We need an AC servo motor with a built-in holding brake, for the feed axes of machine tools. The customers are firms that rebuild lathes and milling machines for railway and shipyard workshops. That work is let by tender, so the motor has to bolt on where an old one came off and plug into the drive already in the cabinet. Plan on 5,000 a year. It must give 10 N m at stall, 8.5 N m at 3000 rpm and 32 N m in short peaks, and run lightly loaded up to 4800 rpm. The drive has a 600 V link and gives 10 A continuous, 30 A peak. It wants a three-phase speed voltage of 40 V at 3000 rpm, three 15 V switching signals 120 electrical degrees apart, and an overheating signal. With the 24 V supply gone, the brake must hold 10 N m; it may draw 1 A.

The machine side is fixed: IEC flange FF165 with a 130 j6 spigot 3.5 high, and four M10 studs standing 25 mm proud. The shaft end is plain, 24 k6 by 50, with an M8 centre thread. The cables end in M23 plugs, six-pin for power and twelve-contact for signals. Belts pull 810 N at the middle of the shaft end, with 130 N along it either way, and the bearings should last 20,000 hours of that at 3000 rpm. Coolant splashes about, so IP64. Keep it within 360 mm long with the shaft, 160 wide, 200 high with the connectors, and 18 kg.

We're a motor shop with our own casting, machining and winding. Two limits: our pressure die castings can't have solid sections over 7 mm, small spots aside, and our press gives one piece a stroke.

---

**What the drive and the belt ask for**

The drive settles the winding. At 4800 rpm the induced voltage must stay under the 600 V link, so at 3000 rpm it may be 375 V at most. I aim for 367 V, which is 587 V at 4800. Power in equals power out, so torque per ampere is 367 / 314 = 1.17 N m. Stall then takes 8.6 A and the 32 N m peak takes 27.4 A, both within the drive's limits.

The belt settles the front bearing. The 810 N acts 47.5 mm ahead of that bearing's middle, and the bearings stand 181.5 mm apart. The front one carries 810 × 229 / 181.5 = 1.02 kN and the rear one 0.21 kN.

**Getting 10 N m into the length**

I put magnets on the rotor's surface, six poles, inside a 36-slot stator of 78 mm bore and 90 mm stack. Ferrite is the easy magnet to buy. With 6 mm of magnet and 1 mm from magnet to stator, it gives about 0.33 T in the gap. Samarium-cobalt with a remanence of 0.90 T gives 0.90 × 6/7 = 0.77 T, of which I count on 0.73 after leakage. Ferrite would need a stack of about 200 mm and a motor of some 435 mm, against the 360 allowed. So it is samarium-cobalt.

With 120 turns a phase, each phase gives 2 × 120 × 0.73 × 0.09 × 0.039 × 314 = 193 V, or 386 V across two. I allow 5 % for skew and the spread of the coils, which brings it to 367 V. The magnet grade belongs to this winding: a remanence of 1.05 T would raise 4800 rpm to about 685 V.

The teeth are 3.4 mm wide on a 6.8 mm pitch, so they carry 0.73 × 6.8 / 3.4 = 1.46 T. Their flux alternates at 150 Hz at rated speed, so the sheets are 0.5 mm electrical steel M400-50A. The stack is skewed by one slot pitch to smooth the rotor's pull from tooth to tooth.

The rotor's flux is steady, and plain DC01 sheet will do there. With one piece a stroke, the disc out of the stator's bore is scrap and the rotor sheet gets its own strip. Twenty-four tiles are bonded to flats on the core and bound with 0.4 mm of glass tape, which leaves 0.6 mm of air. At 4800 rpm a 28.5 g tile pulls outward with about 250 N. That puts roughly 27 MPa in the tape, which is light work for glass.

**Where the brake goes**

The brake is a bought permanent-magnet unit, 90 mm across, 12 N m, 24 V and 0.89 A. It could sit behind the rear bearing, where it is easy to reach. But that bearing has to slide, because the aluminium body outgrows the steel shaft. Over 181.5 mm and 80 K the difference is about 0.16 mm, and the brake's whole air gap is 0.25 mm.

So the brake goes in front, next to the fixed bearing. Its body rests on the bearing's outer ring and its hub on the inner ring, which sets the gap without shims. The space is there already, because the front shield needs a neck behind the flange for the stud nuts.

The fixed bearing is a 6205 with a reinforced ball set, rated 17.6 kN. Under the belt's sideways pull alone, (17.6 / 1.02)³ million turns is about 28,000 hours at 3000 rpm. A plain 6205 of 14 kN would last about 14,000 and miss the target. The rear bearing is a 6204, pushed forward by a wave spring.

That spring also guards the brake's gap. The belt can push the rotor inward with 130 N, and with the shaft pointing up the rotor's weight adds 47 N. If the rotor gives way, the gap widens by the front bearing's play, and a brake that stays open lets a vertical axis drop. A spring of 130 N would only cancel the belt. So I use a strip 0.8 mm thick that gives 270 N and loses 159 N per millimetre of extra room. Heat can add 0.16 mm and machining 0.2 mm, which leaves 213 N. With 10 % off for the spring's own spread, about 190 N still stands against 177 N. The price is bearing life: with this push added, the reinforced 6205 misses the 20,000 hours too, and a larger front bearing has still to be designed in.

The C45 shaft is most stressed at the brake's keyway. The belt bends it there with 35 N m, which is 28 MPa in the 25 mm section less the keyway. Tripled for notch and torque, that is 84 MPa; C45 bears about 250 in reversed bending.

**The body: two shields and a tube**

The middle of the body has the same section from end to end, so I extrude it in 6063 and saw it to 157 mm. The die also gives the four tie-rod eyes and a channel for the brake leads, 2.2 mm deep outside the stack for leads of 1.5 mm. The stator is shrunk in with 0.22 mm of interference. Aluminium gains 0.0015 mm a kelvin on it, so the fit lasts to about 165 °C, or 140 °C with 0.04 mm lost to tolerance.

Four M6 tie rods clamp the shields to the housing. At only 100 MPa they pull 8 kN together. With friction of 0.15 at a radius of 70 mm, each joint holds 84 N m against the 32 N m peak.

The front shield has a solid 11 mm flange, over our 7 mm limit for pressure casting, so it is poured in A356 in a gravity die. The rear shield and cover are pressure cast in A380, with the rear shield's corner posts cored. In both shields the bearing seat and the pilot are turned in one clamping, so that the two bearings line up through the housing.

For IP64, an O-ring is squeezed as a face seal at each housing joint, 1.5 mm cord in a 1.15 mm recess. A lip seal runs on a hardened sleeve, a sponge gasket closes the cover, and the outside threads are blind or sealed under their heads.

**Speed and position signals**

Behind the rear bearing sits a small three-phase generator with a six-pole ring magnet. With 180 turns a phase, 0.78 T and 10 mm of magnet, each phase gives 2 × 180 × 0.78 × 0.010 × 0.0225 × 314 = 20 V, so 40 V across two. Behind a steel shield plate, a second six-pole magnet faces a board with three Hall switches 40° apart, which is 120 electrical degrees. The board turns 5° each way in arc slots and the generator's stack turns in its seat, so both can be timed to the winding.

**Leads**

Three phase leads of 2.5 mm² lie in arcs on the rear winding head and rise into the power connector. The arcs give the length needed to crimp and click in the contacts. The earth lead passes a window in the rear shield to a lug under its own screw. The brake leads run through the housing's channel to a keyed plug, with a spare loop at the rear. The signal, generator and thermistor leads all plug into the Hall board. The thermistor sits in the rear winding head and trips at 155 °C.

**Putting it together, and opening it again**

1. Lay the brake leads in the channel, heat the housing to 160 °C and drop the wound stator in from the rear. Connect the power leads while both ends are open.
2. Build seal, sleeve, front bearing and brake body into the open front shield. Press this group onto the finished rotor by the sleeve, so that no force passes the balls.
3. Guide the rotor into the stator on a fixture. Plug in the brake 50 mm before the shield is home, then draw the loop back from the rear.
4. Fit the rear shield with its tie rods already set, tighten the nuts, and add the generator, position magnet and board.
5. Drive the shaft, time both signals against the induced voltage, and close the cover.

Four cover screws open the signal end. The brake and front bearing need the signal parts taken off, the tie-rod nuts undone and the rotor drawn, again on the fixture.

**Check against the brief**

- Size: met. 325 mm long, 144 wide over the plate's rivets, 174 high, against 360, 160 and 200.
- Mass: 15 kg by design. My sum over the pieces comes nearer 16, so it is to be weighed; both are under 18.
- 10 N m at stall and 8.5 N m at 3000 rpm: the current is met at 8.6 A of 10. The winding's temperature needs a heat run.
- 32 N m peak: 27.4 A if torque stays in line with current. Magnets 100 K warmer lose about 4 %, which makes it 28.5 A of 30. The teeth start at 1.46 T and may saturate, so the torque at 30 A is to be worked out and tested, and the teeth widened if it falls short.
- 4800 rpm: 587 V against 600 on paper. That 2 % is thin against the spread of magnets: 0.92 T already gives 600 V. Their order needs a ceiling below that before release, and each batch needs a voltage test.
- Bearing life: missed. Spring and outward pull put 400 N along the shaft, so the front bearing carries the equivalent of 0.56 × 1.02 + 1.84 × 0.40 = 1.31 kN. That gives about 13,500 hours if the belt always pulls outward, and 18,000 if it does so half the time. Even a spring of just 177 N would leave only 19,000. With this spring the front bearing needs a rating of about 22 kN, which also covers a shaft pointing down; the stronger spring that the brake needs will raise that. Its seat, the brake's mounting and the added length have to be worked out; the model has the 6205. How long the grease lasts is to be worked out from the heat run's bearing temperature. The rear 6204 carries about 0.6 kN of its 12.7 and lasts over 40,000 hours.
- 130 N along the shaft: carried both ways. Pushed inward, the rotor stays seated only while the spring is stronger, as the brake needs too. The price is the harder load on the front bearing.
- Brake: current met, 0.89 A of 1. It is rated 12 N m against 10, but magnets weaken with heat, so the maker must state its torque when hot. It also needs the rotor seated forward. The wave spring has about 190 N for that, against 177 N from the belt and the rotor's weight with the shaft pointing up. That leaves too little for a hot spring's slackening, so a stronger one has to be designed in with the larger bearing.
- Speed and switching signals: 40 V and 120° by calculation, to be set and tested on each motor.
- Overheating signal: one thermistor gives it at 155 °C, the class F limit. At stall only two phases carry current, so the heat run must show that it follows the hottest; if not, each phase needs its own.
- Flange, shaft end and plugs: met in form, but for the flange holes. They are 11 mm where FF165 has 12, and must be opened up before release. The old cable's pin order has to be asked of the buyer. Behind the flange there are 29.5 mm to the tie-rod tips; the studs take 14, which leaves 15.5 for putting on a nut.
- IP64: to be tested.
- 5,000 a year within our two limits: the dies and strips suit it. At 384 sheets a motor the press makes 1.9 million strokes a year, whose hours are to be worked out. The rear shield has small spots over 7 mm, as at its 8 mm connector pad, to be checked for pores. Winding and timing are handwork, and their hours are not costed.

design.py (build123d, millimetres) builds the pieces and their assembly, and ends with product, the parts list, where each made piece names the folder of its shop programs. Its other words: bodies: what moves as one, the first standing still; joins: how the copies of a body hold; joints: a tree, each at 0 in the pose drawn; flexible: thin and springy; cables: drawn only; order: each copy with the way it comes from, and how far; show: about six seconds of the product at work; stands: false if it is held, hung or bolted down; mounted: what a wall, door or bench holds; in_place: wound, tied or threaded where it sits; yearly: how many are made in a year; spec: the ratings, loads, sizes and flows of such a product; lead: screwed in along its way; drives: what moves each axis; tools: tool points with their payload. Part 1 of 2:

FILE: design.py
"""Permanent-magnet AC servo motor, 142 mm frame, 10 N m, 3000 rpm, with holding brake and tachogenerator.

Pieces are drawn as seen from the rear: z runs along the shaft, away from the flange, and y is up.
A size that ends in _Z is a station, measured from the flange face.
"""
from functools import cache
from math import cos, degrees, radians, sin, sqrt, tan

from build123d import *


# Frame. Flange IEC 60072 FF165 with spigot 130 j6
FRAME, CORNER_R = 142, 22
FLANGE, FLANGE_R = 11, 10
BOLT_CIRCLE, BOLT_HOLE, BOLT_MOUTH = 165, 11, 12
SPIGOT_D, SPIGOT_H, SPIGOT_BORE = 130, 3.5, 124
NECK_AF, NECK_END_Z, NECK_RIB, NECK_FILLET = 137, 48, 4.5, 2
HOUSING_Z, REAR_Z = 56, 213
HOUSING_L = REAR_Z - HOUSING_Z
HALF, BOLT_R = FRAME / 2, BOLT_CIRCLE / 2
SWING = 2 * round((HALF - CORNER_R) * sqrt(2) + CORNER_R + 1)
SQUARE, DIAGONAL = (0, 90, 180, 270), (45, 135, 225, 315)
FRONT_STOCK, REAR_STOCK, LEAD_IN = 1, 0.7, 0.5  # machining stock on the two shields, and the usual chamfer
SLIDE_DRAFT, CORE_DRAFT, RIB_DRAFT = 1, 1.5, 3  # degrees
PIN_STOCK, PIN_SKIN, SMALL_PIN_L = 0.25, 1.5, 8  # cored holes: stock at the mouth, skin that the drill breaks through, lead of an M4

# Front face
HUB_D, HUB_Z, HUB_BORE, FLOOR_Z = 48.5, 4, 31.5, 12.5
RING_R, RING_CROWN = 54, 2
GROOVE_FLOOR_Z, FRONT_WALL, BRIDGE_POCKET, BRIDGE_POCKET_R = 20, 4, (6, 12), 57.5
RIB_ANGLES, RIB_Z, RIB_KNEE_R, RIB_BLEND = (15, 35, 55, 75), 6.5, 47, 1.6
RIB_W = 2.6  # at the tips, and 4 at the roots, so that a poured die fills them
GROOVE_RIB_Z, BRIDGE_W, BRIDGE_Z = 3, 18, -1
PAD_R, PAD_Z = 38.5, 8
FACE_SCREW_R, FACE_SCREW_SEAT, FACE_SCREW_HOLE = 31, 10, 5.5
CAP_X, CAP_Z, CAP_D = -19, 26, 20
LIFT_THREAD, LIFT_BOSS = 8, (14, 49)  # the boss: width and height of its underside

# Housing joints. An O-ring 132 x 1.5 is stretched 2 % over each pilot; the joint face squeezes it 23 % into a recess, so it slides past no edge
REGISTER_D, REGISTER_PLAY, REGISTER_LEAD, REGISTER_SPARE = 135, 0.04, 0.3, 0.2
FRONT_PILOT_L, REAR_PILOT_L, PILOT_BORE = 8, 4.8, 125
ORING_CORD, ORING_RECESS_D, ORING_RECESS = 1.5, 139, 1.15

# Housing profile
RAW_BORE, SKIN, TUBE_R, VOID_R = 128, 3.5, 70.5, 4.5
ROD_EYE, ROD_HOLE = 13, 6.6
CHANNEL_ANGLE, CHANNEL_W, CHANNEL_R, CHANNEL_WEB = DIAGONAL[2], 6, 67.2, 9

# Tie rods M6
ROD_D, ROD_TIP_Z, NUT_SEAT_D = 6, 40.5, 12
ROD_GRIP, ROD_THREAD = 11, 16  # thread lengths: the rear one goes into the shield up to its run-out, as on a DIN 939 stud
ROD_SUNK, ROD_WELL_D = 26, 9  # that thread starts at the bottom of a cored well in the corner post
ROD_L = REAR_Z + ROD_SUNK + ROD_GRIP - ROD_TIP_Z

# Bearings 6205 E (fixed, with the reinforced ball set) and 6204 (sliding): bore, inner ring, outside, width
FRONT_BEARING, FRONT_BEARING_Z = (25, 33.6, 52, 15), 15
REAR_BEARING, REAR_BEARING_Z = (20, 28.6, 47, 14), 197
SEAT_GRIP, SLIDE_PLAY, SPRING_ROOM = 0.01, 0.02, 2  # shaft seats k5, sliding bore H7
SPRING_SEAT = REAR_BEARING_Z + REAR_BEARING[3] + SPRING_ROOM - REAR_Z
PRELOAD_SPRING = (39.4, REAR_BEARING[2], 0.8, 3)  # bore, outside, strip, waves: 1.7 of travel gives about 270 N at 1250 MPa, to outpush belt and rotor weight
CLIP_T, CLIP_GROOVE_W, REAR_CLIP_D = 1.2, 1.3, 19  # DIN 471
SEAL_D, SEAL_W, SEAL_Z = 42, 7, 6.5  # DIN 3760
SLEEVE_D, SLEEVE_NOSE_R, SLEEVE_EDGE = 30, 0.6, 0.2
PRESS = 0.04  # interference of the pressed rotor parts
SLEEVE_BORE = FRONT_BEARING[0] + SEAT_GRIP - PRESS
SLEEVE_L = FRONT_BEARING_Z

# Brake. Its body rests on the fixed bearing's outer ring and its hub on the inner ring, which sets the gap
BRAKE_D, BRAKE_BORE, BRAKE_Z, BRAKE_THREAD_L, BRAKE_L = 90, 40, 32, 12, 24
BRAKE_POLES, BRAKE_POLE_H = (52, 78), 1
BRAKE_GAP, ARMATURE_T, DIAPHRAGM_T, BRAKE_END_Z = 0.25, 5, 0.5, 67
DOWEL_D, DOWEL_L, DOWEL_GRIP, DOWEL_PLAY = 4, 12, 7, 0.1  # ISO 2338, on the face screws' circle
BRAKE_SOCKET, BRAKE_SOCKET_R, BRAKE_SOCKET_Z = (7, 9, 13), 57, 59  # height, width, length; where its mouth lies
BRAKE_PITCH, BRAKE_PLUG_IN, BRAKE_PLUG_OUT = 3, 9, 5
BOSS_END_Z = BRAKE_Z - 0.3  # the brake body stays off the boss, so that its nose clamps the bearing
KEY_W, KEY_H, KEY_L, KEY_DEPTH, KEY_Z = 8, 7, 25, 4, 50  # DIN 6885 A

# Stator
SHEET, SHEETS, STACK_Z = 0.5, 180, 90
STACK = SHEET * SHEETS
# The housing outgrows the stack by 0.0015 a kelvin, so the fit lasts to 165 C; at 120 C and 0.04 of tolerance it still holds over 100 N m
STATOR_D, STATOR_BORE, SHRINK_FIT = 130, 78, 0.22
SLOTS, TOOTH, SLOT_MOUTH, SLOT_NECK_R, SLOT_START_R, SLOT_END_R = 36, 3.4, 2.4, 39.8, 41, 53.5
SKEW = 360 / SLOTS
INDEX_GROOVES, INDEX_D = 2, 3
LINER_T, LINER_PLAY, CUFF, WEDGE_LEG_T, WEDGE_LAP = 0.25, 0.05, 3, 0.35, 3.5
HEAD_L, HEAD_IN_R, HEAD_OUT_R, HEAD_EDGE = 19, 42.5, 57, 6
PTC_D, PTC_L, PTC_X, PTC_Y = 3, 9, 14, 45

# Rotor
POLES, TILES, TILE_W = 6, 4, 31
ROTOR_D, CORE_D, CORE_FLAT_R, BANDAGE = 76, 73, 32, 0.4
CORE_HOLE_D, CORE_HOLE_R = 8, 24
SHAVE_STOCK = 0.05  # a side: the sheets' bore is punched small and shaved to H7, for the shaft's ground r6 seat
CORE_KEYWAY_W, CORE_KEYWAY_DEPTH, CORE_KEYWAY_Z, TONGUE_PLAY = 6, 2.5, 90.3, 0.2
BALANCE_D, BALANCE_T = 66, 3

# Shaft. End 24 k6 x 50 to DIN 748 with centre hole DIN 332 DS M8
END_D, END_L, END_CHAMFER = 24, 50, 1
CENTRE_MOUTH, CENTRE_BORE, CENTRE_BORE_L, CENTRE_THREAD, CENTRE_THREAD_L, CENTRE_DEPTH = 12.2, 8.4, 6, 8, 19, 25
COLLAR_D, CORE_SEAT_D, SHOULDER_D, RELIEF = 39, 34, 26, 0.25
BALANCE_BORE = CORE_SEAT_D - 0.02  # tighter than the core, since the stainless rings outgrow the shaft when the rotor is hot
STUB_D, STUB_Z, TAIL_Z, FLAT_DEPTH, FLAT_L = 16, 223, 259, 1, 8
TAIL_THREAD, TAIL_THREAD_L, TAIL_DEPTH, TAIL_MOUTH = 5, 12, 16, 7
TAIL_KEY_W, TAIL_KEY_L, TAIL_KEY_DEPTH, TAIL_KEY_Z = 5, 10, 3, 252.5  # DIN 6885 A, in line with the keyway of the core
TAIL_KEYWAY_W, TAIL_KEYWAY_L = TAIL_KEY_W + 0.02, TAIL_KEY_L + 1

# Rear shield and cover
CASE_L, NOTCH, NOTCH_DEPTH = 57, 7, 3
NOTCHES = ((0, -22), (180, 22), (90, 20))  # which side, and how far along it
PLUG_Z, PLUG_HEAD, PLUG_SEAT_D, PLUG_SUNK = 228, 19, 20.5, 1
PLUG_THREAD, PLUG_PITCH, PLUG_L, PLUG_SEAL_T = 16, 1.5, 7, 1.5
PLUG_SEAT_DEPTH = PLUG_SUNK + PLUG_SEAL_T
CASE_WALL, CASE_FLOOR, PAD_T, BOSS_L, SHAFT_HOLE = 3, 4, 8, 18, 32
CORNER_POST_D, POST_D, POST_R, WEB, CASE_DRAFT = 12, 7, 46, 3, 1.3
WINDOW = (22.5, 48)  # where the earth and thermistor leads pass the floor
EARTH_AT, EARTH_BOSS_H = (0, 51), 14
GASKET_T, GASKET_GAP, GASKET_W, STOP_D = 1.5, 1, 3.1, 7  # foam, squeezed by a third down to the cover's stops
COVER_Z = REAR_Z + CASE_L + GASKET_GAP
COVER_T, COVER_CORNER_T, COVER_FIELD = 4, 2, 48
COVER_WALL, COVER_HOLE, COVER_LUG = 2.5, 4.5, 3

# Tachogenerator and Hall board
TACHO_Z, TACHO_SHEETS, TACHO_D, TACHO_BORE, TACHO_PLAY = 235, 24, 80, 46, 0.1
TACHO_L = SHEET * TACHO_SHEETS
TACHO_SLOTS, TACHO_SLOT_D, TACHO_SLOT_R, TACHO_MOUTH, TACHO_CUFF, TACHO_HEADS = 18, 5.5, (26.5, 31), 1.6, 1, (5, 7)
TACHO_HUB_D, TACHO_NECK_D, TACHO_MAGNET_D, TACHO_MAGNET_L, HUB_END_Z = 37, 30, 45, 10, 247
CLAMP_T, CLAMP_D, CLAMP_BORE, PILLAR_L, PILLAR_STUD, PILLAR_HOLE = 1.5, 102, 73, 7, 6, 3.4
TACHO_SPRING, TACHO_SPRING_ROOM = (71, 79, 0.7, 4), 2  # bore, outside, strip, waves: 1.9 of travel gives about 150 N at 850 MPa
TIMING_NOTCH, TIMING_ANGLES = (2, 3), (-10, 10, 170, 190)  # depth and width; each lies behind a tooth
TIMING_WINDOW, TIMING_WINDOW_R = (7, 20), 44
SCREEN, SCREEN_T, SCREEN_HOLE = 76, 1, 26
BOARD, BOARD_R, BOARD_T, BOARD_BORE, BOARD_TRIM = 80, 5, 1.6, 16, 5  # its slots let it turn so many degrees each way
CLAMP_Z = TACHO_Z + TACHO_L + TACHO_SPRING_ROOM
SCREEN_Z = CLAMP_Z + CLAMP_T + PILLAR_L
BOARD_Z = SCREEN_Z + SCREEN_T + PILLAR_L
DISC_D, DISC_T, DISC_NECK_D, DISC_Z, DISC_PILOT_D, DISC_FLAT_R, DISC_MAGNET_T = 44, 2, 23, 259.5, 28, 12, 2
GLUE_GAP = 0.04  # under the two ring magnets
SOCKETS = {"Signal": (12, -11.6), "Tacho": (4, 10.4), "Thermistor": (2, 21.7)}  # JST PH: ways, x
SOCKET_PITCH, SOCKET_H, SOCKET_DEPTH, SOCKET_Y, PLUG_OUT = 2, 5.5, 6, 38, 2.5
HALL_R, HALL_SHIFT = 18, 180 / SLOTS  # half a stator slot, so that the switches change over with the phases when the board is in the middle of its slots
HALL_ANGLES = [HALL_SHIFT + angle for angle in (40, 0, -40)]  # 120 electrical degrees apart

# Angled receptacles M23 x 1 with a square foot
POWER_X, POWER_Z, SIGNAL_X, SIGNAL_Z = 24, 196, -9.5, 231
FOOT, FOOT_T, FOOT_PITCH, FOOT_GASKET, FOOT_GASKET_T, CONTACT_D = 25, 3, 19.8, 0.8, 1, 2
COLUMN, COLUMN_H, BARREL_H, BARREL_D, BARREL_FROM, BARREL_TO = 21, 32, 20.3, 23, 24.5, 34
POWER_PINS = [(0, 0), *((5.8 * cos(radians(a)), 5.8 * sin(radians(a))) for a in range(54, 360, 72))]
SIGNAL_PINS = [(r * cos(radians(a)), r * sin(radians(a))) for r, first, step in ((5.6, 20, 40), (2.2, 40, 120)) for a in range(first, 360, step)]
LEAD_HOLE, BUSH_L, POWER_BUSH_L, ELBOW_BORE, BARREL_BORE, INSERT_BACK, CONTACT_BACK = 16, 10, 16, 18, 19, 17, 15

# Tapped holes, all blind: core drill, its depth, thread, its depth
ROD_TAP = (5, ROD_GRIP + 4, ROD_D, ROD_GRIP + 2)
COVER_TAP, EARTH_TAP, PILLAR_TAP, FOOT_TAP = (3.3, 12, 4, 9), (3.3, 11, 4, 8.5), (2.5, 8, 3, 6), (2.05, 5.6, 2.5, 4.9)
LIFT_TAP = (6.8, 15.5, LIFT_THREAD, 13.5)
LEAD_HOLE_DEPTH, PAD_HOLE_DEPTH = 18, PAD_T + 2  # through the housing and the rear shield's pads

# Rating plate
PLATE_L, PLATE_H, PLATE_T, PLATE_Y, PLATE_Z, RIVET_PITCH = 75, 26, 0.5, 35.5, 98.5, 65
RIVET_D, RIVET_L, RIVET_HOLE_DEPTH = 2, 4, 5


def polar(r, angle):
    return r * cos(radians(angle)), r * sin(radians(angle))


def slope(angle):
    return tan(radians(angle))


def drill_point(d):
    return d / 2 / slope(70)


def outline(corners):
    """A face through corners (x, y) or (x, y, radius)."""
    with BuildSketch() as sketch:
        Polygon(*[c[:2] for c in corners], align=None)
        for x, y, radius in (c for c in corners if len(c) > 2):
            fillet(sketch.vertices().sort_by_distance((x, y))[0], radius)
    return sketch.sketch


def half_section(corners):
    """The face (radius, z) that a round piece is revolved from."""
    return Plane.XZ * outline(corners)


def ring_section(bore, outside, start, end, edge=0):
    """The half section of a ring, with all four edges chamfered by edge."""
    a, b = bore / 2, outside / 2
    if not edge:
        return half_section([(a, start), (b, start), (b, end), (a, end)])
    return half_section([(a + edge, start), (b - edge, start), (b, start + edge), (b, end - edge), (b - edge, end), (a + edge, end), (a, end - edge), (a, start + edge)])


def blind_hole(d, depth, thread=0, thread_depth=0):
    """A drilled hole along -z, tapped to thread_depth if a thread is given."""
    mouth = [(thread / 2, 0), (thread / 2, -thread_depth), (d / 2, -thread_depth)] if thread else [(d / 2, 0)]
    with BuildPart() as hole:
        revolve(half_section([(0, 0), *mouth, (d / 2, -depth), (0, -depth - drill_point(d))]), Axis.Z)
    return hole.part


def core_pin(hole, depth):
    """The die's pin, along -z, for a hole that is then drilled or tapped to size; a short pin needs more draft."""
    with BuildPart() as pin:
        with BuildSketch():
            Circle(hole / 2 - PIN_STOCK)
        extrude(amount=1)
        extrude(pin.faces().sort_by(Axis.Z)[0], depth, taper=round(10 / sqrt(depth), 1))
    return pin.part


def top_face(x, z, y=HALF):
    return Plane((x, y, z), (1, 0, 0), (0, 1, 0))


def right_face(y, z, inset=0):
    return Plane((inset - HALF, y, z), (0, 0, 1), (-1, 0, 0))


def pilot_section(face, way, length):
    """A shield's pilot, from the joint face to its tip: (radius, z)."""
    r = (REGISTER_D - REGISTER_PLAY) / 2
    return [(r, face), (r, face + way * (length - LEAD_IN)), (r - LEAD_IN, face + way * length)]


def rib_blade(start, end, top, bottom, width, blend=0):
    """A drafted blade along x, from z = top to z = bottom; with blend, it is filleted into a floor there."""
    a, b = width / 2, width / 2 + (bottom - top) * slope(RIB_DRAFT)
    side = [(a, top), (b, bottom, blend), (b + blend, bottom), (b + blend, bottom + 1)] if blend else [(a, top), (b, bottom)]
    with BuildPart() as blade:
        extrude(Plane.YZ.offset(start) * outline([*side, *[(-y, *rest) for y, *rest in reversed(side)]]), end - start, dir=(1, 0, 0))
    return blade.part


def face_rib():
    """A rib from the hub that sweeps up into the ring."""
    start, root = HUB_D / 2 - 1, FLOOR_Z + 1
    with BuildPart() as rib:
        add(rib_blade(start, RING_R, -1, FLOOR_Z + 0.05, RIB_W, RIB_BLEND))
        crest = half_section([(start, RIB_Z), (RIB_KNEE_R, RIB_Z, 9), (RING_R - 1, 0), (RING_R, 0), (RING_R, root), (start, root)])
        extrude(crest, RIB_W + RIB_BLEND, both=True, mode=Mode.INTERSECT)
        fillet([e for e in rib.edges() if e.center().Z < RIB_Z + 0.1 and e.bounding_box().size.X > 1.1], 1.2)
    return rib.part


def groove_rib():
    with BuildPart() as rib:
        add(rib_blade(RING_R + 1, SPIGOT_BORE / 2 + 1, GROOVE_RIB_Z, GROOVE_FLOOR_Z + 1, RIB_W))
        fillet(rib.edges().filter_by(Axis.X).group_by(Axis.Z)[0], 1.1)
    return rib.part


DOWEL_AT = polar(FACE_SCREW_R, CHANNEL_ANGLE)


@cache
def front_casting():
    """The front shield as it leaves the die, with stock on its faces and seats, and a skin across the hub's bore."""
    neck, far = NECK_AF / 2, BOLT_R + 20
    fall, groove_draft = slope(SLIDE_DRAFT), GROOVE_FLOOR_Z * slope(RIB_DRAFT)
    tip, back, pilot_tip = -SPIGOT_H - FRONT_STOCK, HOUSING_Z + FRONT_STOCK, HOUSING_Z + FRONT_PILOT_L + FRONT_STOCK
    wall_z, under_groove, boss_end = FLOOR_Z + FRONT_WALL, GROOVE_FLOOR_Z + FRONT_WALL, BOSS_END_Z + FRONT_STOCK
    seat, seal, ring_in, ring_out = FRONT_BEARING[2] / 2, SEAL_D / 2, RING_R - RING_CROWN, RING_R + RING_CROWN
    with BuildPart() as shield:
        # Flange, octagonal neck and rear plate; the faces that the slides form lean by their draft
        with BuildSketch(Plane.XY.offset(-FRONT_STOCK)):
            RectangleRounded(FRAME, FRAME, FLANGE_R)
        extrude(amount=FLANGE + FRONT_STOCK + 1)
        with BuildSketch(Plane.XY.offset(back)):
            RectangleRounded(FRAME, FRAME, CORNER_R)
        extrude(amount=NECK_END_Z - back - 1)
        revolve(half_section([(0, FLANGE + 1), (neck - 5, FLANGE + 1), (neck - 5, FLANGE + 5 * fall), (far, FLANGE - (far - neck) * fall), (far, NECK_END_Z + (far - neck) * fall),
                              (neck - 5, NECK_END_Z - 5 * fall), (neck - 5, NECK_END_Z - 1), (0, NECK_END_Z - 1)]), Axis.Z, mode=Mode.SUBTRACT)
        with BuildSketch():
            RegularPolygon(neck, 8, major_radius=False, rotation=22.5)
        extrude(amount=HOUSING_Z)
        fillet([e for e in shield.edges(Select.NEW) if e.length > 40 and FLANGE - 1 < e.center().Z < NECK_END_Z + 1], NECK_FILLET)
        with BuildSketch(Plane.XY.offset(1)):
            with PolarLocations(HALF - 2, 4):
                Trapezoid(NECK_RIB + 1, 4, 82, rotation=-90)
        extrude(amount=HOUSING_Z - 2)
        with BuildSketch(Plane.XY.offset(NECK_END_Z)):
            with PolarLocations(BOLT_R, 4, DIAGONAL[0]):
                Circle(NUT_SEAT_D / 2)
        extrude(amount=1)
        # Spigot and pilot
        revolve(half_section([(0, tip), (SPIGOT_D / 2 + FRONT_STOCK, tip), (SPIGOT_D / 2 + FRONT_STOCK + 0.2, -FRONT_STOCK), (0, -FRONT_STOCK)]), Axis.Z)
        revolve(half_section([(0, back), (REGISTER_D / 2 + FRONT_STOCK + 0.2, back), (REGISTER_D / 2 + FRONT_STOCK, pilot_tip), (0, pilot_tip)]), Axis.Z)
        # Brake room, bearing boss, and the bosses of screws, dowel and lifting thread
        room = PILOT_BORE / 2
        revolve(half_section([(0, pilot_tip), (0, boss_end), (seat + 4, boss_end), (seat + 4.8, wall_z, 1.5), (ring_in - 0.5, wall_z, 1.5), (ring_in + 1.5, under_groove, 1.5),
                              (room - (pilot_tip - under_groove) * slope(CORE_DRAFT), under_groove, 0.8), (room, pilot_tip)]), Axis.Z, mode=Mode.SUBTRACT)
        with BuildSketch(Plane.XY.offset(boss_end)):
            with PolarLocations(FACE_SCREW_R, 4):
                Circle(5)
            with Locations(DOWEL_AT):
                Circle(DOWEL_D)
            with Locations((CAP_X, LIFT_BOSS[1])):
                RectangleRounded(LIFT_BOSS[0], 16, 3, align=(Align.CENTER, Align.MIN))
        extrude(amount=wall_z - boss_end - 1, taper=-RIB_DRAFT)
        skin, ledge = SEAL_Z + FRONT_STOCK, FRONT_BEARING_Z + FRONT_STOCK
        revolve(half_section([(0, skin), (seal - 1.4, skin, 1.5), (seal - 0.9, ledge), (seat - 1.6, ledge, 1.5), (seat - 0.9, boss_end), (0, boss_end)]), Axis.Z, mode=Mode.SUBTRACT)
        # Recessed face: hub, floor, ring, and the deep groove that keeps heat from the spigot
        revolve(half_section([(0, tip), (0, HUB_Z), (HUB_D / 2, HUB_Z, 0.5), (HUB_D / 2 + 1, FLOOR_Z, 1), (ring_in - 1.2, FLOOR_Z, 1.5), (ring_in, -RING_CROWN, 1.7), (ring_out, -RING_CROWN, 1.7),
                              (ring_out + groove_draft, GROOVE_FLOOR_Z, 1.2), (SPIGOT_BORE / 2 - groove_draft, GROOVE_FLOOR_Z, 1.2), (SPIGOT_BORE / 2, tip)]), Axis.Z, mode=Mode.SUBTRACT)
        with Locations(*[Rot(0, 0, side + angle) for side in SQUARE for angle in RIB_ANGLES]):
            add([face_rib(), groove_rib()])
        add(groove_rib(), rotation=(0, 0, 90))
        pad = half_section([(HUB_D / 2 - 1, PAD_Z), (PAD_R, PAD_Z, 0.8), (PAD_R + 0.6, FLOOR_Z + 1), (HUB_D / 2 - 1, FLOOR_Z + 1)])
        revolve([pad.rotate(Axis.Z, side - RIB_ANGLES[0]).face() for side in SQUARE], Axis.Z, 2 * RIB_ANGLES[0])
        with PolarLocations(0, 4, DIAGONAL[0]):
            add(rib_blade(RING_R, SPIGOT_BORE / 2 + 1, BRIDGE_Z, GROOVE_FLOOR_Z + 1, BRIDGE_W))
        # The bridges are hollow from behind
        with BuildSketch(Plane.XY.offset(under_groove)):
            with PolarLocations(BRIDGE_POCKET_R, 4, DIAGONAL[0]):
                RectangleRounded(*BRIDGE_POCKET, 2)
        extrude(amount=BRIDGE_Z + FRONT_WALL - under_groove, taper=2, mode=Mode.SUBTRACT)
        with BuildSketch(Plane.XY.offset(under_groove)):
            with PolarLocations(BRIDGE_POCKET_R - BRIDGE_POCKET[0] / 2, 4, DIAGONAL[0]):
                RectangleRounded(2 * BRIDGE_POCKET[0], BRIDGE_POCKET[1], 2)
        extrude(amount=wall_z - under_groove, taper=2, mode=Mode.SUBTRACT)
    return shield.part


def front_bore():
    """End of the boss, bearing seat and seal seat (radius, z), from the inside out to the hub."""
    seat, seal = FRONT_BEARING[2] / 2, SEAL_D / 2
    return [(PAD_R, BOSS_END_Z), (seat + LEAD_IN, BOSS_END_Z), (seat, BOSS_END_Z - LEAD_IN), (seat, FRONT_BEARING_Z), (seal + LEAD_IN, FRONT_BEARING_Z), (seal, FRONT_BEARING_Z - LEAD_IN),
            (seal, SEAL_Z), (HUB_BORE / 2, SEAL_Z)]


def make_front_shield():
    far, spigot = BOLT_R + 20, SPIGOT_D / 2
    pilot_tip = HOUSING_Z + FRONT_PILOT_L
    with BuildPart() as shield:
        add(front_casting())
        # Flange face and spigot
        revolve(half_section([(RING_R + 4, -SPIGOT_H - 2), (far, -SPIGOT_H - 2), (far, 0), (spigot, 0), (spigot, LEAD_IN - SPIGOT_H),
                              (spigot - LEAD_IN, -SPIGOT_H), (RING_R + 4, -SPIGOT_H)]), Axis.Z, mode=Mode.SUBTRACT)
        # Joint face and pilot
        revolve(half_section([(far, HOUSING_Z), *pilot_section(HOUSING_Z, 1, FRONT_PILOT_L), (RING_R, pilot_tip), (RING_R, pilot_tip + 2), (far, pilot_tip + 2)]), Axis.Z, mode=Mode.SUBTRACT)
        # End of the boss, bearing seat, seal seat and hub bore
        revolve(half_section([(0, BRAKE_Z + 2), (PAD_R, BRAKE_Z + 2), *front_bore(), (HUB_BORE / 2, 0), (0, 0)]), Axis.Z, mode=Mode.SUBTRACT)
        with Locations((0, 0, FLANGE / 2)), PolarLocations(BOLT_R, 4, DIAGONAL[0]):
            Cylinder(BOLT_HOLE / 2, FLANGE + 2, mode=Mode.SUBTRACT)
        with Locations(Plane.XY.reverse()), PolarLocations(BOLT_R, 4, DIAGONAL[0]):
            CounterSinkHole(BOLT_HOLE / 2, BOLT_MOUTH / 2, FLANGE / 2, 90)
        with Locations((0, 0, HOUSING_Z)), PolarLocations(BOLT_R, 4, DIAGONAL[0]):
            Hole(ROD_HOLE / 2, HOUSING_Z - NECK_END_Z + 1)
        with Locations(Plane.XY.offset(PAD_Z).reverse()), PolarLocations(FACE_SCREW_R, 4):
            CounterBoreHole(FACE_SCREW_HOLE / 2, FACE_SCREW_SEAT / 2, FLOOR_Z - PAD_Z, BRAKE_Z - PAD_Z + 1)
        with Locations((*DOWEL_AT, BOSS_END_Z)):
            add(blind_hole(DOWEL_D, DOWEL_GRIP + 1), mode=Mode.SUBTRACT)
        with Locations(top_face(CAP_X, CAP_Z, NECK_AF / 2)):
            add(blind_hole(*LIFT_TAP), mode=Mode.SUBTRACT)
    return shield.part


@cache
def housing_profile():
    """The extruded section: a tube in a square skin, with an eye for each tie rod, and a channel for the brake leads that a web backs."""
    with BuildSketch() as voids:
        RectangleRounded(FRAME - 2 * SKIN, FRAME - 2 * SKIN, CORNER_R - SKIN)
        Circle(TUBE_R, mode=Mode.SUBTRACT)
        fillet([v for v in voids.vertices() if min(abs(v.X), abs(v.Y)) < HALF / 2], VOID_R)
        with PolarLocations(BOLT_R, 4, DIAGONAL[0]):
            Circle(ROD_EYE / 2, mode=Mode.SUBTRACT)
        fillet([v for v in voids.vertices() if min(abs(v.X), abs(v.Y)) > HALF - CORNER_R + 1], 1.5)
        Rectangle(BOLT_R, CHANNEL_WEB, CHANNEL_ANGLE, (Align.MIN, Align.CENTER), Mode.SUBTRACT)
        fillet(voids.vertices().sort_by_distance(polar(TUBE_R + 3, CHANNEL_ANGLE))[:4], 1.5)
    with BuildSketch() as profile:
        RectangleRounded(FRAME, FRAME, CORNER_R)
        add(voids.sketch, mode=Mode.SUBTRACT)
        with PolarLocations(BOLT_R, 4, DIAGONAL[0]):
            Circle(ROD_HOLE / 2 + 0.2, mode=Mode.SUBTRACT)
        Circle(RAW_BORE / 2, mode=Mode.SUBTRACT)
        with PolarLocations(CHANNEL_R - 3, 1, CHANNEL_ANGLE):
            RectangleRounded(6, CHANNEL_W, 1, mode=Mode.SUBTRACT)
    return profile.sketch


def register_section(face, way, pilot):
    """The recess for the O-ring and the register for a pilot of that length, from the housing's end face inward: (radius, z)."""
    recess, register = ORING_RECESS_D / 2, REGISTER_D / 2
    return [(r, face + way * depth) for r, depth in ((recess, 0), (recess, ORING_RECESS), (register + REGISTER_LEAD, ORING_RECESS), (register, ORING_RECESS + REGISTER_LEAD), (register, pilot + REGISTER_SPARE))]


def housing_bore():
    """The rear register and the stator's seat, down to its shoulder: (radius, z)."""
    register, seat, shoulder = register_section(HOUSING_L, -1, REAR_PILOT_L), STATOR_D / 2, STACK_Z - HOUSING_Z
    step = register[-1][1]
    return [*register, (seat + LEAD_IN, step), (seat, step - LEAD_IN), (seat, shoulder), (RAW_BORE / 2 - 0.5, shoulder)]


def make_housing():
    front = register_section(0, 1, FRONT_PILOT_L)
    with BuildPart() as housing:
        extrude(housing_profile(), HOUSING_L)
        # Registers and the stator's seat
        revolve(half_section([(0, 0), *front, (RAW_BORE / 2 - 0.5, front[-1][1]), *reversed(housing_bore()), (0, HOUSING_L)]), Axis.Z, mode=Mode.SUBTRACT)
        with Locations(top_face(POWER_X, POWER_Z - HOUSING_Z)):
            Hole(LEAD_HOLE / 2, LEAD_HOLE_DEPTH)
            with GridLocations(FOOT_PITCH, FOOT_PITCH, 2, 2):
                add(blind_hole(*FOOT_TAP), mode=Mode.SUBTRACT)
        with Locations(right_face(PLATE_Y, PLATE_Z - HOUSING_Z)), GridLocations(RIVET_PITCH, 0, 2, 1):
            add(blind_hole(RIVET_D, RIVET_HOLE_DEPTH), mode=Mode.SUBTRACT)
    return housing.part


def notch_places():
    return [Rot(0, 0, side) * Pos(HALF, along) for side, along in NOTCHES]


def case_room():
    with BuildSketch() as room:
        RectangleRounded(FRAME - 2 * CASE_WALL, FRAME - 2 * CASE_WALL, CORNER_R - CASE_WALL)
        with PolarLocations(BOLT_R + CORNER_POST_D / 2, 4, DIAGONAL[0]):
            SlotOverall(2 * CORNER_POST_D, CORNER_POST_D, mode=Mode.SUBTRACT)
        offset(amount=-3.5)
        offset(amount=3.5)
    return room.sketch


@cache
def rear_casting():
    """The rear shield as it leaves the die; z = 0 is its joint face."""
    rim, seat, pilot_tip = CASE_L + REAR_STOCK, REAR_BEARING[2] / 2, -REAR_PILOT_L - REAR_STOCK
    post_top, tacho_seat = CLAMP_Z - REAR_Z + REAR_STOCK, TACHO_Z - REAR_Z + REAR_STOCK
    with BuildPart() as shield:
        with BuildSketch(Plane.XY.offset(-REAR_STOCK)):
            RectangleRounded(FRAME, FRAME, CORNER_R)
        extrude(amount=rim + REAR_STOCK)
        # Feedback room, with a post in each corner for tie rod and cover screw
        extrude(Pos(0, 0, rim) * case_room(), CASE_FLOOR - rim, taper=CASE_DRAFT, mode=Mode.SUBTRACT)
        fillet(shield.faces().filter_by(Plane.XY).sort_by(Axis.Z)[1].edges(), 1.5)
        # Pads behind the notches, the plug and the signal connector
        pads = [(place, NOTCH + 6, NOTCH_DEPTH + 3, rim) for place in notch_places()]
        pads += [(Rot(0, 0, 180) * Pos(HALF, 0), PLUG_SEAT_D + 4, PAD_T, PLUG_Z - REAR_Z + PLUG_SEAT_D / 2 + 2),
                 (Rot(0, 0, 90) * Pos(HALF, -SIGNAL_X), FOOT + 2, PAD_T, SIGNAL_Z - REAR_Z + FOOT / 2 + 1)]
        for place, width, thickness, top in pads:
            with BuildSketch(Plane.XY.offset(top)):
                with Locations(place * Pos(-(thickness + 2) / 2, 0)):
                    RectangleRounded(thickness - 2, width, 1)
            extrude(amount=1 - top, taper=-CORE_DRAFT)
        # Four webs and posts that carry the tachogenerator
        with BuildSketch(Plane.XY.offset(tacho_seat)):
            with PolarLocations((CLAMP_BORE / 2 + BOLT_R) / 2, 4, DIAGONAL[0]):
                SlotOverall(BOLT_R - CLAMP_BORE / 2, WEB)
        extrude(amount=1 - tacho_seat, taper=-CORE_DRAFT)
        with BuildSketch(Plane.XY.offset(post_top)):
            with PolarLocations(POST_R, 4, DIAGONAL[0]):
                Circle(POST_D / 2)
                with Locations(((TACHO_D / 2 - REAR_STOCK - POST_R) / 2, 0)):
                    SlotOverall(POST_R - TACHO_D / 2 + REAR_STOCK, WEB + 1)
        extrude(amount=1 - post_top, taper=-CORE_DRAFT)
        with Locations((*EARTH_AT, 1)):
            Cone(5.5, 4.8, EARTH_BOSS_H + REAR_STOCK - 1, align=(Align.CENTER, Align.CENTER, Align.MIN))
        # Pilot and bearing boss
        revolve(half_section([(0, 0), (0, -REAR_STOCK), (seat - 1.1, -REAR_STOCK, 1), (seat - 0.4, -BOSS_L - REAR_STOCK), (seat + 4, -BOSS_L - REAR_STOCK), (seat + 4.8, -REAR_STOCK, 1.5),
                              (PILOT_BORE / 2 - 0.4, -REAR_STOCK, 1), (PILOT_BORE / 2, pilot_tip), (REGISTER_D / 2 + REAR_STOCK, pilot_tip), (REGISTER_D / 2 + REAR_STOCK + 0.2, -REAR_STOCK), (REGISTER_D / 2 + REAR_STOCK + 0.2, 0)]), Axis.Z)
        # Notches for prying the cover off
        with BuildSketch(Plane.XY.offset(CASE_L - NOTCH)):
            with Locations(*notch_places()):
                RectangleRounded(2 * NOTCH_DEPTH, NOTCH, 0.8)
        extrude(amount=NOTCH + REAR_STOCK, mode=Mode.SUBTRACT)
        # The corner posts are hollow from the joint face, and the holes in thick places are cored
        with BuildSketch(Plane.XY.offset(-REAR_STOCK)):
            with PolarLocations(BOLT_R, 4, DIAGONAL[0]):
                Circle(ROD_WELL_D / 2)
        extrude(amount=ROD_SUNK + REAR_STOCK, taper=2, mode=Mode.SUBTRACT)
        with Locations(Plane.XY.offset(ROD_SUNK).reverse()), PolarLocations(BOLT_R, 4, DIAGONAL[0]):
            add(core_pin(ROD_TAP[0], ROD_TAP[1]), mode=Mode.SUBTRACT)
        with Locations((0, 0, rim)), PolarLocations(BOLT_R, 4, DIAGONAL[0]):
            add(core_pin(COVER_TAP[2], SMALL_PIN_L), mode=Mode.SUBTRACT)
        with Locations((*EARTH_AT, EARTH_BOSS_H + REAR_STOCK)):
            add(core_pin(EARTH_TAP[2], SMALL_PIN_L), mode=Mode.SUBTRACT)
        with Locations(top_face(SIGNAL_X, SIGNAL_Z - REAR_Z)):
            add(core_pin(LEAD_HOLE, PAD_T - PIN_SKIN), mode=Mode.SUBTRACT)
        with Locations(right_face(0, PLUG_Z - REAR_Z)):
            add(core_pin(PLUG_THREAD - PLUG_PITCH, PAD_T - PIN_SKIN), mode=Mode.SUBTRACT)
    return shield.part


def make_rear_shield():
    far, seat, tacho = BOLT_R + 20, (REAR_BEARING[2] + SLIDE_PLAY) / 2, TACHO_D / 2
    post_top, tacho_seat = CLAMP_Z - REAR_Z, TACHO_Z - REAR_Z
    with BuildPart() as shield:
        add(rear_casting())
        # Joint face, pilot and bearing seat
        revolve(half_section([(far, 0), *pilot_section(0, -1, REAR_PILOT_L), (RING_R, -REAR_PILOT_L), (RING_R, -REAR_PILOT_L - 2), (far, -REAR_PILOT_L - 2)]), Axis.Z, mode=Mode.SUBTRACT)
        revolve(half_section([(0, -BOSS_L - 2), (seat + 6, -BOSS_L - 2), (seat + 6, -BOSS_L), (seat + LEAD_IN, -BOSS_L), (seat, LEAD_IN - BOSS_L), (seat, SPRING_SEAT),
                              (SHAFT_HOLE / 2, SPRING_SEAT), (SHAFT_HOLE / 2, CASE_FLOOR + 1), (0, CASE_FLOOR + 1)]), Axis.Z, mode=Mode.SUBTRACT)
        # Rim and the tachogenerator's seat
        revolve(ring_section(0, 2 * far, CASE_L, CASE_L + 2), Axis.Z, mode=Mode.SUBTRACT)
        revolve(half_section([(0, tacho_seat), (tacho, tacho_seat), (tacho, post_top - LEAD_IN), (tacho + LEAD_IN, post_top), (POST_R + POST_D, post_top),
                              (POST_R + POST_D, post_top + 2), (0, post_top + 2)]), Axis.Z, mode=Mode.SUBTRACT)
        with Locations(Plane.XY.offset(ROD_SUNK).reverse()), PolarLocations(BOLT_R, 4, DIAGONAL[0]):
            add(blind_hole(*ROD_TAP), mode=Mode.SUBTRACT)
        with Locations((0, 0, CASE_L)), PolarLocations(BOLT_R, 4, DIAGONAL[0]):
            add(blind_hole(*COVER_TAP), mode=Mode.SUBTRACT)
        with Locations((0, 0, post_top)), PolarLocations(POST_R, 4, DIAGONAL[0]):
            add(blind_hole(*PILLAR_TAP), mode=Mode.SUBTRACT)
        with Locations((*EARTH_AT, EARTH_BOSS_H)):
            Cylinder(6, REAR_STOCK + 1, align=(Align.CENTER, Align.CENTER, Align.MIN), mode=Mode.SUBTRACT)
            add(blind_hole(*EARTH_TAP), mode=Mode.SUBTRACT)
        with Locations((*WINDOW, CASE_FLOOR)):
            Hole(LEAD_HOLE / 2, CASE_FLOOR + REAR_STOCK + 1)
        with Locations(top_face(SIGNAL_X, SIGNAL_Z - REAR_Z)):
            Hole(LEAD_HOLE / 2, PAD_HOLE_DEPTH)
            with GridLocations(FOOT_PITCH, FOOT_PITCH, 2, 2):
                add(blind_hole(*FOOT_TAP), mode=Mode.SUBTRACT)
        with Locations(right_face(0, PLUG_Z - REAR_Z)):
            CounterBoreHole(PLUG_THREAD / 2, PLUG_SEAT_D / 2, PLUG_SEAT_DEPTH, PAD_HOLE_DEPTH)
    return shield.part


def make_rear_cover():
    field = 2 * (HALF - COVER_FIELD)
    with BuildPart() as cover:
        with BuildSketch():
            RectangleRounded(FRAME, FRAME, CORNER_R)
        extrude(amount=COVER_T, taper=RIB_DRAFT)
        # The corners are set back for the screw heads
        with BuildSketch(Plane.XY.offset(COVER_CORNER_T)):
            with GridLocations(FRAME, FRAME, 2, 2):
                RectangleRounded(field, field, 10)
        extrude(amount=COVER_T, taper=-2 * RIB_DRAFT, mode=Mode.SUBTRACT)
        fillet([e for e in cover.edges() if abs(e.center().Z - COVER_CORNER_T) < 0.01 and abs(e.center().X) + abs(e.center().Y) < HALF + COVER_FIELD - 3], 0.6)
        # Hollow inside, with four lugs that locate it in the case
        with BuildSketch():
            Rectangle(FRAME - 18, FRAME - 18)
            with GridLocations(FRAME, FRAME, 2, 2):
                RectangleRounded(field + 8, field + 8, 14, mode=Mode.SUBTRACT)
        extrude(amount=COVER_T - COVER_WALL, taper=30, mode=Mode.SUBTRACT)
        with BuildSketch():
            with PolarLocations(HALF - CASE_WALL - 1.8, 4):
                RectangleRounded(3, 16, 1)
        extrude(amount=-COVER_LUG, taper=2 * RIB_DRAFT)
        # Stops under the screws, which set the gasket's squeeze
        with BuildSketch():
            with PolarLocations(BOLT_R, 4, DIAGONAL[0]):
                Circle(STOP_D / 2)
        extrude(amount=-GASKET_GAP, taper=RIB_DRAFT)
        with PolarLocations(BOLT_R, 4, DIAGONAL[0]):
            Hole(COVER_HOLE / 2, COVER_T)
    return cover.part


def make_cover_gasket():
    outer, inner, ear = 0.2, 0.2 + GASKET_W, STOP_D + 2 * GASKET_W + 0.4
    with BuildSketch() as opening:
        RectangleRounded(FRAME - 2 * inner, FRAME - 2 * inner, CORNER_R - inner)
        with PolarLocations(BOLT_R + ear / 2, 4, DIAGONAL[0]):
            SlotOverall(2 * ear, ear, mode=Mode.SUBTRACT)
        with Locations(*[place * Pos(-3, 0) for place in notch_places()]):
            RectangleRounded(7, NOTCH + 7, 1.5, mode=Mode.SUBTRACT)
    with BuildPart() as gasket:
        with BuildSketch():
            RectangleRounded(FRAME - 2 * outer, FRAME - 2 * outer, CORNER_R - outer)
            add(opening.sketch, mode=Mode.SUBTRACT)
            with PolarLocations(BOLT_R, 4, DIAGONAL[0]):
                Circle(STOP_D / 2 + 0.1, mode=Mode.SUBTRACT)
        extrude(amount=GASKET_T)
    return gasket.part


def make_tie_rod():
    with BuildPart() as rod:
        Cylinder(ROD_D / 2, ROD_L, align=(Align.CENTER, Align.CENTER, Align.MIN))
        chamfer(rod.edges().filter_by(GeomType.CIRCLE), LEAD_IN)
    return rod.part


def shaft_steps():
    """The shaft from its tip to its tail: diameter, from, to."""
    core_from, core_to = STACK_Z - BALANCE_T, STACK_Z + STACK + BALANCE_T + 1
    return [(END_D + SEAT_GRIP, -END_L, 0), (FRONT_BEARING[0] + SEAT_GRIP, 0, BRAKE_END_Z), (COLLAR_D, BRAKE_END_Z, core_from), (CORE_SEAT_D + PRESS, core_from, core_to),
            (SHOULDER_D, core_to, REAR_BEARING_Z), (REAR_BEARING[0] + SEAT_GRIP, REAR_BEARING_Z, STUB_Z), (STUB_D - 0.02, STUB_Z, TAIL_Z)]


def shaft_grooves():
    """Root diameter and start of the circlip groove, and of the reliefs at three ground shoulders."""
    return [(FRONT_BEARING[0] - 2 * RELIEF, BRAKE_END_Z - CLIP_GROOVE_W),
            (REAR_BEARING[0] - 2 * RELIEF, REAR_BEARING_Z), (REAR_CLIP_D, REAR_BEARING_Z + REAR_BEARING[3]), (STUB_D - 2 * RELIEF, STUB_Z)]


def shaft_contour(steps):
    """The shaft's outline (radius, z), with a lead-in on every step."""
    points = []
    for k, (d, start, end) in enumerate(steps):
        before, after = steps[k - 1][0] if k else 0, steps[k + 1][0] if k + 1 < len(steps) else 0
        edge = LEAD_IN if k else END_CHAMFER
        points += [(d / 2 - edge, start), (d / 2, start + edge)] if before < d else [(d / 2, start)]
        points += [(d / 2, end - edge), (d / 2 - edge, end)] if after < d else [(d / 2, end)]
    return [p for k, p in enumerate(points) if not k or p != points[k - 1]]


def make_shaft():
    with BuildPart() as shaft:
        revolve(half_section([(0, -END_L), *shaft_contour(shaft_steps()), (0, TAIL_Z)]), Axis.Z)
        with Locations(Plane.XY.offset(-END_L).reverse()):
            add(blind_hole(6.8, CENTRE_DEPTH, CENTRE_THREAD, CENTRE_THREAD_L), mode=Mode.SUBTRACT)
            add(blind_hole(CENTRE_BORE, CENTRE_BORE_L), mode=Mode.SUBTRACT)
            CounterSinkHole(CENTRE_THREAD / 2, CENTRE_MOUTH / 2, CENTRE_BORE_L, 60)
        # Grooves, the keyways of brake, core and position rotor, the set screw's flat and the tail thread
        for d, start in shaft_grooves():
            revolve(ring_section(d, CORE_SEAT_D, start, start + CLIP_GROOVE_W), Axis.Z, mode=Mode.SUBTRACT)
        with BuildSketch(right_face(0, KEY_Z, HALF - FRONT_BEARING[0] / 2)):
            SlotOverall(KEY_L, KEY_W)
        extrude(amount=KEY_DEPTH, both=True, mode=Mode.SUBTRACT)
        with BuildSketch(right_face(0, CORE_KEYWAY_Z, HALF - CORE_SEAT_D / 2)):
            SlotCenterPoint((STACK / 2 + BALANCE_T, 0), (0, 0), CORE_KEYWAY_W)
        extrude(amount=CORE_KEYWAY_DEPTH, both=True, mode=Mode.SUBTRACT)
        with BuildSketch(right_face(0, TAIL_KEY_Z, HALF - STUB_D / 2)):
            SlotOverall(TAIL_KEY_L, TAIL_KEY_W)
        extrude(amount=TAIL_KEY_DEPTH, both=True, mode=Mode.SUBTRACT)
        with BuildSketch(right_face(0, PLUG_Z, HALF - STUB_D / 2)):
            Rectangle(FLAT_L, STUB_D)
        extrude(amount=-FLAT_DEPTH, mode=Mode.SUBTRACT)
        with Locations((0, 0, TAIL_Z)):
            add(blind_hole(4.2, TAIL_DEPTH, TAIL_THREAD, TAIL_THREAD_L), mode=Mode.SUBTRACT)
            CounterSinkHole(4.2 / 2, TAIL_MOUTH / 2, 3, 60)
    return shaft.part


def make_ring(bore, outside, length, edge=0):
    with BuildPart() as ring:
        revolve(ring_section(bore, outside, 0, length, edge), Axis.Z)
    return ring.part


def make_seal_sleeve():
    """Its face is the shaft end's shoulder, in the flange plane; the bearing's inner ring, the brake hub and the shaft's collar back it solidly."""
    bore, rim = SLEEVE_BORE / 2, SLEEVE_D / 2
    with BuildPart() as sleeve:
        # The nose has the radius that DIN 3760 asks of a shaft that enters a seal from its back
        revolve(half_section([(bore + SLEEVE_EDGE, 0), (rim, 0, SLEEVE_NOSE_R), (rim, SLEEVE_L - SLEEVE_EDGE), (rim - SLEEVE_EDGE, SLEEVE_L), (bore + LEAD_IN, SLEEVE_L),
                              (bore, SLEEVE_L - LEAD_IN), (bore, SLEEVE_EDGE)]), Axis.Z)
    return sleeve.part


def make_balance_ring():
    return make_ring(BALANCE_BORE, BALANCE_D, BALANCE_T, LEAD_IN)


def slot_half_width(r, inset=0):
    half_pitch = 180 / SLOTS
    return r * slope(half_pitch) - (TOOTH / 2 + inset) / cos(radians(half_pitch))


def slot_body(start, inset=0):
    """The part of a slot between its parallel teeth, from the radius start to its round bottom."""
    a, b = slot_half_width(start, inset), slot_half_width(SLOT_END_R, inset)
    with BuildSketch() as body:
        with BuildLine():
            Polyline((SLOT_END_R, b), (start, a), (start, -a), (SLOT_END_R, -b))
            ThreePointArc((SLOT_END_R, -b), (SLOT_END_R + b, 0), (SLOT_END_R, b))
        make_face()
    return body.sketch


@cache
def stator_slot():
    mouth, shoulder = SLOT_MOUTH / 2, slot_half_width(SLOT_START_R)
    with BuildSketch() as slot:
        add(slot_body(SLOT_START_R))
        Polygon((STATOR_BORE / 2 - 1, -mouth), (SLOT_NECK_R, -mouth), (SLOT_START_R, -shoulder), (SLOT_START_R, shoulder), (SLOT_NECK_R, mouth), (STATOR_BORE / 2 - 1, mouth), align=None)
    return slot.sketch

INDEX_PLACES = [polar(STATOR_D / 2 + 0.5, SKEW / 2 + k * 360 / INDEX_GROOVES) for k in range(INDEX_GROOVES)]  # grooves by which the fixtures clock the stack


def make_stator_lamination():
    with BuildPart() as lamination:
        with BuildSketch():
            Circle((STATOR_D + SHRINK_FIT) / 2)
            Circle(STATOR_BORE / 2, mode=Mode.SUBTRACT)
            with PolarLocations(0, SLOTS):
                add(stator_slot(), mode=Mode.SUBTRACT)
            with Locations(*INDEX_PLACES):
                Circle(INDEX_D / 2, mode=Mode.SUBTRACT)
        extrude(amount=SHEET)
    return lamination.part


def skewed(sketch, overhang):
    """A bar of that section that follows a slot through the stack; z = 0 is the stack's front face."""
    length = STACK + 2 * overhang
    twist = SKEW * length / STACK
    return Solid.extrude_linear_with_rotation((Pos(0, 0, -overhang) * Rot(0, 0, -twist / 2) * sketch).face(), (0, 0, -overhang), (0, 0, length), twist)


def make_slot_liner():  # it lines the slot up to the tooth tips
    with BuildSketch() as section:
        add(slot_body(SLOT_START_R, LINER_PLAY))
        add(slot_body(SLOT_NECK_R, LINER_PLAY + LINER_T), mode=Mode.SUBTRACT)
    with BuildPart() as liner:
        add(skewed(section.sketch, CUFF))
    return liner.part


def wedge_leg():
    """The inside of a wedge's leg, from its crown to its end, and the step out to the liner: (radius, half width)."""
    inset, end = LINER_PLAY + LINER_T, SLOT_START_R + WEDGE_LAP
    return [(r, slot_half_width(r, inset + leg)) for r, leg in ((SLOT_START_R, WEDGE_LEG_T), (end, WEDGE_LEG_T), (end, 0))]


def both_sides(side):
    return outline([*side, *[(x, -y) for x, y in reversed(side)]])


def make_slot_wedge():  # a cap under the tooth tips whose legs lap the liner, so that the way from copper to iron is 3.8 long
    eave = SLOT_START_R - 0.4
    with BuildPart() as wedge:
        add(skewed(both_sides([*wedge_leg(), (eave, slot_half_width(eave, LINER_PLAY + LINER_T)), (SLOT_NECK_R, SLOT_MOUTH / 2 - LINER_PLAY)]), CUFF))
    return wedge.part


def head_section(inner, outer, start, end, radius):
    return half_section([(inner, start, radius / 4), (outer, start, radius / 4), (outer, end, radius), (inner, end, radius)])


def make_winding():  # coil sides in the slots, and the two laced heads
    with BuildSketch() as coil_side:
        add(slot_body(SLOT_START_R + WEDGE_LAP, LINER_PLAY + LINER_T))
        add(both_sides(wedge_leg()[1::-1]))
    with BuildPart() as winding:
        revolve(head_section(HEAD_IN_R, HEAD_OUT_R, -CUFF - 1, -HEAD_L, HEAD_EDGE), Axis.Z)
        revolve(head_section(HEAD_IN_R, HEAD_OUT_R, STACK + CUFF + 1, STACK + HEAD_L, HEAD_EDGE), Axis.Z)
        with PolarLocations(0, SLOTS):
            add(skewed(coil_side.sketch, CUFF + 3))
        with Locations((PTC_X, PTC_Y, STACK + HEAD_L)):
            Hole(PTC_D / 2, PTC_L)
    return winding.part


def make_thermistor():
    with BuildPart() as bead:
        Cylinder(PTC_D / 2, PTC_L, align=(Align.CENTER, Align.CENTER, Align.MAX))
    return bead.part


def core_bore(stock=0):
    """The rotor sheet's bore with its tongue; with stock, as it is punched before it is shaved."""
    with BuildSketch() as bore:
        Circle(CORE_SEAT_D / 2 - stock)
        with Locations((-CORE_SEAT_D / 2, 0)):
            RectangleRounded(2 * (CORE_KEYWAY_DEPTH - TONGUE_PLAY), CORE_KEYWAY_W - TONGUE_PLAY, 0.5, mode=Mode.SUBTRACT)
    return bore.sketch


def make_rotor_lamination():  # its tongue runs in the shaft's keyway
    with BuildPart() as lamination:
        with BuildSketch():
            Circle(CORE_D / 2)
            with PolarLocations(CORE_FLAT_R, POLES):
                Rectangle(10, TILE_W + 0.2, align=(Align.MIN, Align.CENTER), mode=Mode.SUBTRACT)
            add(core_bore(), mode=Mode.SUBTRACT)
            with PolarLocations(CORE_HOLE_R, POLES):
                Circle(CORE_HOLE_D / 2, mode=Mode.SUBTRACT)
        extrude(amount=SHEET)
    return lamination.part


def make_magnet_tile():
    with BuildPart() as tile:
        with BuildSketch():
            Circle(ROTOR_D / 2)
            with Locations((CORE_FLAT_R, 0)):
                Rectangle(10, TILE_W, align=(Align.MIN, Align.CENTER), mode=Mode.INTERSECT)
        extrude(amount=STACK / TILES)
    return tile.part


def raceway(bearing, play):
    """The section of the row of balls, which sinks 1 into the inner ring."""
    _, ring, _, width = bearing
    with BuildSketch(Plane.XZ) as balls:
        with Locations((ring / 2 + 3, width / 2)):
            Circle(4 + play)
    return balls.sketch


def make_inner_ring(bearing):
    bore, outside, _, width = bearing
    with BuildPart() as ring:
        revolve(ring_section(bore, outside, 0, width, 0.3), Axis.Z)
        revolve(raceway(bearing, 0.03), Axis.Z, mode=Mode.SUBTRACT)
    return ring.part


def make_outer_ring(bearing):  # with its balls and seals
    _, inner_ring, outside, width = bearing
    with BuildPart() as ring:
        revolve(ring_section(inner_ring + 0.4, outside, 0, width, 0.3), Axis.Z)
        revolve(raceway(bearing, 0), Axis.Z)
    return ring.part


def make_circlip(groove, lug):  # DIN 471
    with BuildPart() as clip:
        with BuildSketch():
            with Locations((0, -0.7)):
                Circle(groove / 2 + 2.2)
            with Locations((0, groove / 2)):
                RectangleRounded(9, 2 * lug - 1, 1.5)
            Circle(groove / 2, mode=Mode.SUBTRACT)
            Rectangle(1.5, groove, align=(Align.CENTER, Align.MIN), mode=Mode.SUBTRACT)
            with Locations((0, groove / 2 + lug / 2 - 0.4)), GridLocations(5, 0, 2, 1):
                Circle(1, mode=Mode.SUBTRACT)
        extrude(amount=CLIP_T)
    return clip.part


def make_wave_spring(bore, outside, strip, waves, room):  # drawn 0.15 into each seat
    pressed = 0.15
    rise = (room + 2 * pressed - strip) / 2
    rims = [Edge.make_spline([Vector(*polar(d / 2, a), rise * (1 - cos(radians(waves * a))) - pressed) for a in range(-25, 331, 5)]) for d in (bore, outside)]
    with BuildPart() as spring:
        add(Solid.extrude(Face.make_surface_from_curves(*rims), (0, 0, strip)))
    return spring.part


def make_shaft_seal():  # DIN 3760 A, fitted with its lip toward the outside, and drawn 0.15 into the sleeve
    lip, rim = SLEEVE_D / 2, SEAL_D / 2
    with BuildPart() as seal:
        revolve(half_section([(lip + 0.8, 0), (rim - 0.4, 0), (rim, 0.6), (rim, SEAL_W), (rim - 1.4, SEAL_W), (rim - 1.4, 1.5), (lip + 2, 1.5), (lip + 2, SEAL_W - 1), (lip + 0.8, SEAL_W - 1),
                              (lip - 0.15, SEAL_W - 2), (lip + 0.8, 2.5)]), Axis.Z)
    return seal.part


def make_oring():  # as stretched over its pilot
    with BuildPart() as ring:
        Torus((REGISTER_D + ORING_CORD) / 2, ORING_CORD / 2)
    return ring.part


def make_brake_body():  # the maker's potted unit of magnet, bypass gap, coil and poles, by its outside; its nose bears on the bearing's outer ring
    nose, seat = FRONT_BEARING_Z + FRONT_BEARING[3] - BRAKE_Z, FRONT_BEARING[2] / 2 - 0.02
    with BuildPart() as body:
        revolve(half_section([(seat - 3, nose), (seat - 0.3, nose), (seat, nose + 0.3), (seat, 0), (BRAKE_D / 2, 0), (BRAKE_D / 2, BRAKE_L), (BRAKE_BORE / 2, BRAKE_L),
                              (BRAKE_BORE / 2, 0), (seat - 3, 0)]), Axis.Z)
        revolve(ring_section(*BRAKE_POLES, BRAKE_L - BRAKE_POLE_H, BRAKE_L), Axis.Z, mode=Mode.SUBTRACT)
        with Locations(Plane.XY.reverse()), PolarLocations(FACE_SCREW_R, 4):
            Hole(5 / 2, BRAKE_THREAD_L)
        with Locations(Pos(DOWEL_AT) * Rot(180, 0, 0)):
            CounterSinkHole((DOWEL_D + DOWEL_PLAY) / 2, DOWEL_D / 2 + LEAD_IN, DOWEL_L - DOWEL_GRIP + 1, 90)
    return body.part


def brake_plug_section():
    """The keyed outline of the brake's plug."""
    with BuildSketch() as section:
        Rectangle(BRAKE_PITCH + 1, 2 * BRAKE_PITCH + 0.8)
        with Locations((BRAKE_PITCH - 0.8, 0)):
            Rectangle(0.8, 2)
    return section.sketch


def make_brake_socket():  # it stands on the brake's rim, with its mouth at z = 0
    height, width, length = BRAKE_SOCKET
    with BuildPart() as socket:
        with BuildSketch(Plane.XY.offset(-length)):
            Rectangle(BRAKE_SOCKET_R - BRAKE_D / 2 + 1, width, align=(Align.MAX, Align.CENTER))
            with Locations((-BRAKE_SOCKET_R, 0)):
                Circle(BRAKE_D / 2, mode=Mode.SUBTRACT)
        extrude(amount=length / 2)
        Box(height, width, length, align=(Align.CENTER, Align.CENTER, Align.MAX))
        extrude(brake_plug_section(), -BRAKE_PLUG_IN, mode=Mode.SUBTRACT)
    return socket.part


def make_brake_plug():
    with BuildPart() as plug:
        extrude(Pos(0, 0, -BRAKE_PLUG_IN) * brake_plug_section(), BRAKE_PLUG_IN + BRAKE_PLUG_OUT)
    return plug.part


def make_brake_hub():  # z = 0 bears on the bearing's inner ring
    length, bore = BRAKE_END_Z - FRONT_BEARING_Z - FRONT_BEARING[3], FRONT_BEARING[0] / 2 + 0.01
    flange = BRAKE_END_Z - BRAKE_Z - BRAKE_L - BRAKE_GAP - ARMATURE_T - DIAPHRAGM_T
    with BuildPart() as hub:
        revolve(half_section([(bore, 0), (16, 0), (16, 2), (18.5, 3), (18.5, length - flange), (33, length - flange), (33, length), (bore + LEAD_IN, length), (bore, length - LEAD_IN)]), Axis.Z)
        with BuildSketch(Plane.XY.offset(length)):
            Rectangle(FRONT_BEARING[0] / 2 + KEY_H - KEY_DEPTH + 0.3, KEY_W + 0.02, align=(Align.MAX, Align.CENTER))
        extrude(amount=5 - length, mode=Mode.SUBTRACT)
    return hub.part


def make_key(length, width, height):
    with BuildPart() as key:
        with BuildSketch():
            SlotOverall(length, width)
        extrude(amount=height)
    return key.part


def tacho_coil_side(inset=0):
    inner, outer = TACHO_SLOT_R
    with BuildSketch() as side:
        with Locations(((inner + outer) / 2, 0)):
            SlotCenterToCenter(outer - inner, TACHO_SLOT_D - 2 * inset)
    return side.sketch


@cache
def tacho_slot():
    with BuildSketch() as slot:
        add(tacho_coil_side())
        with Locations((TACHO_BORE / 2 + 1, 0)):
            Rectangle(4, TACHO_MOUTH)
    return slot.sketch
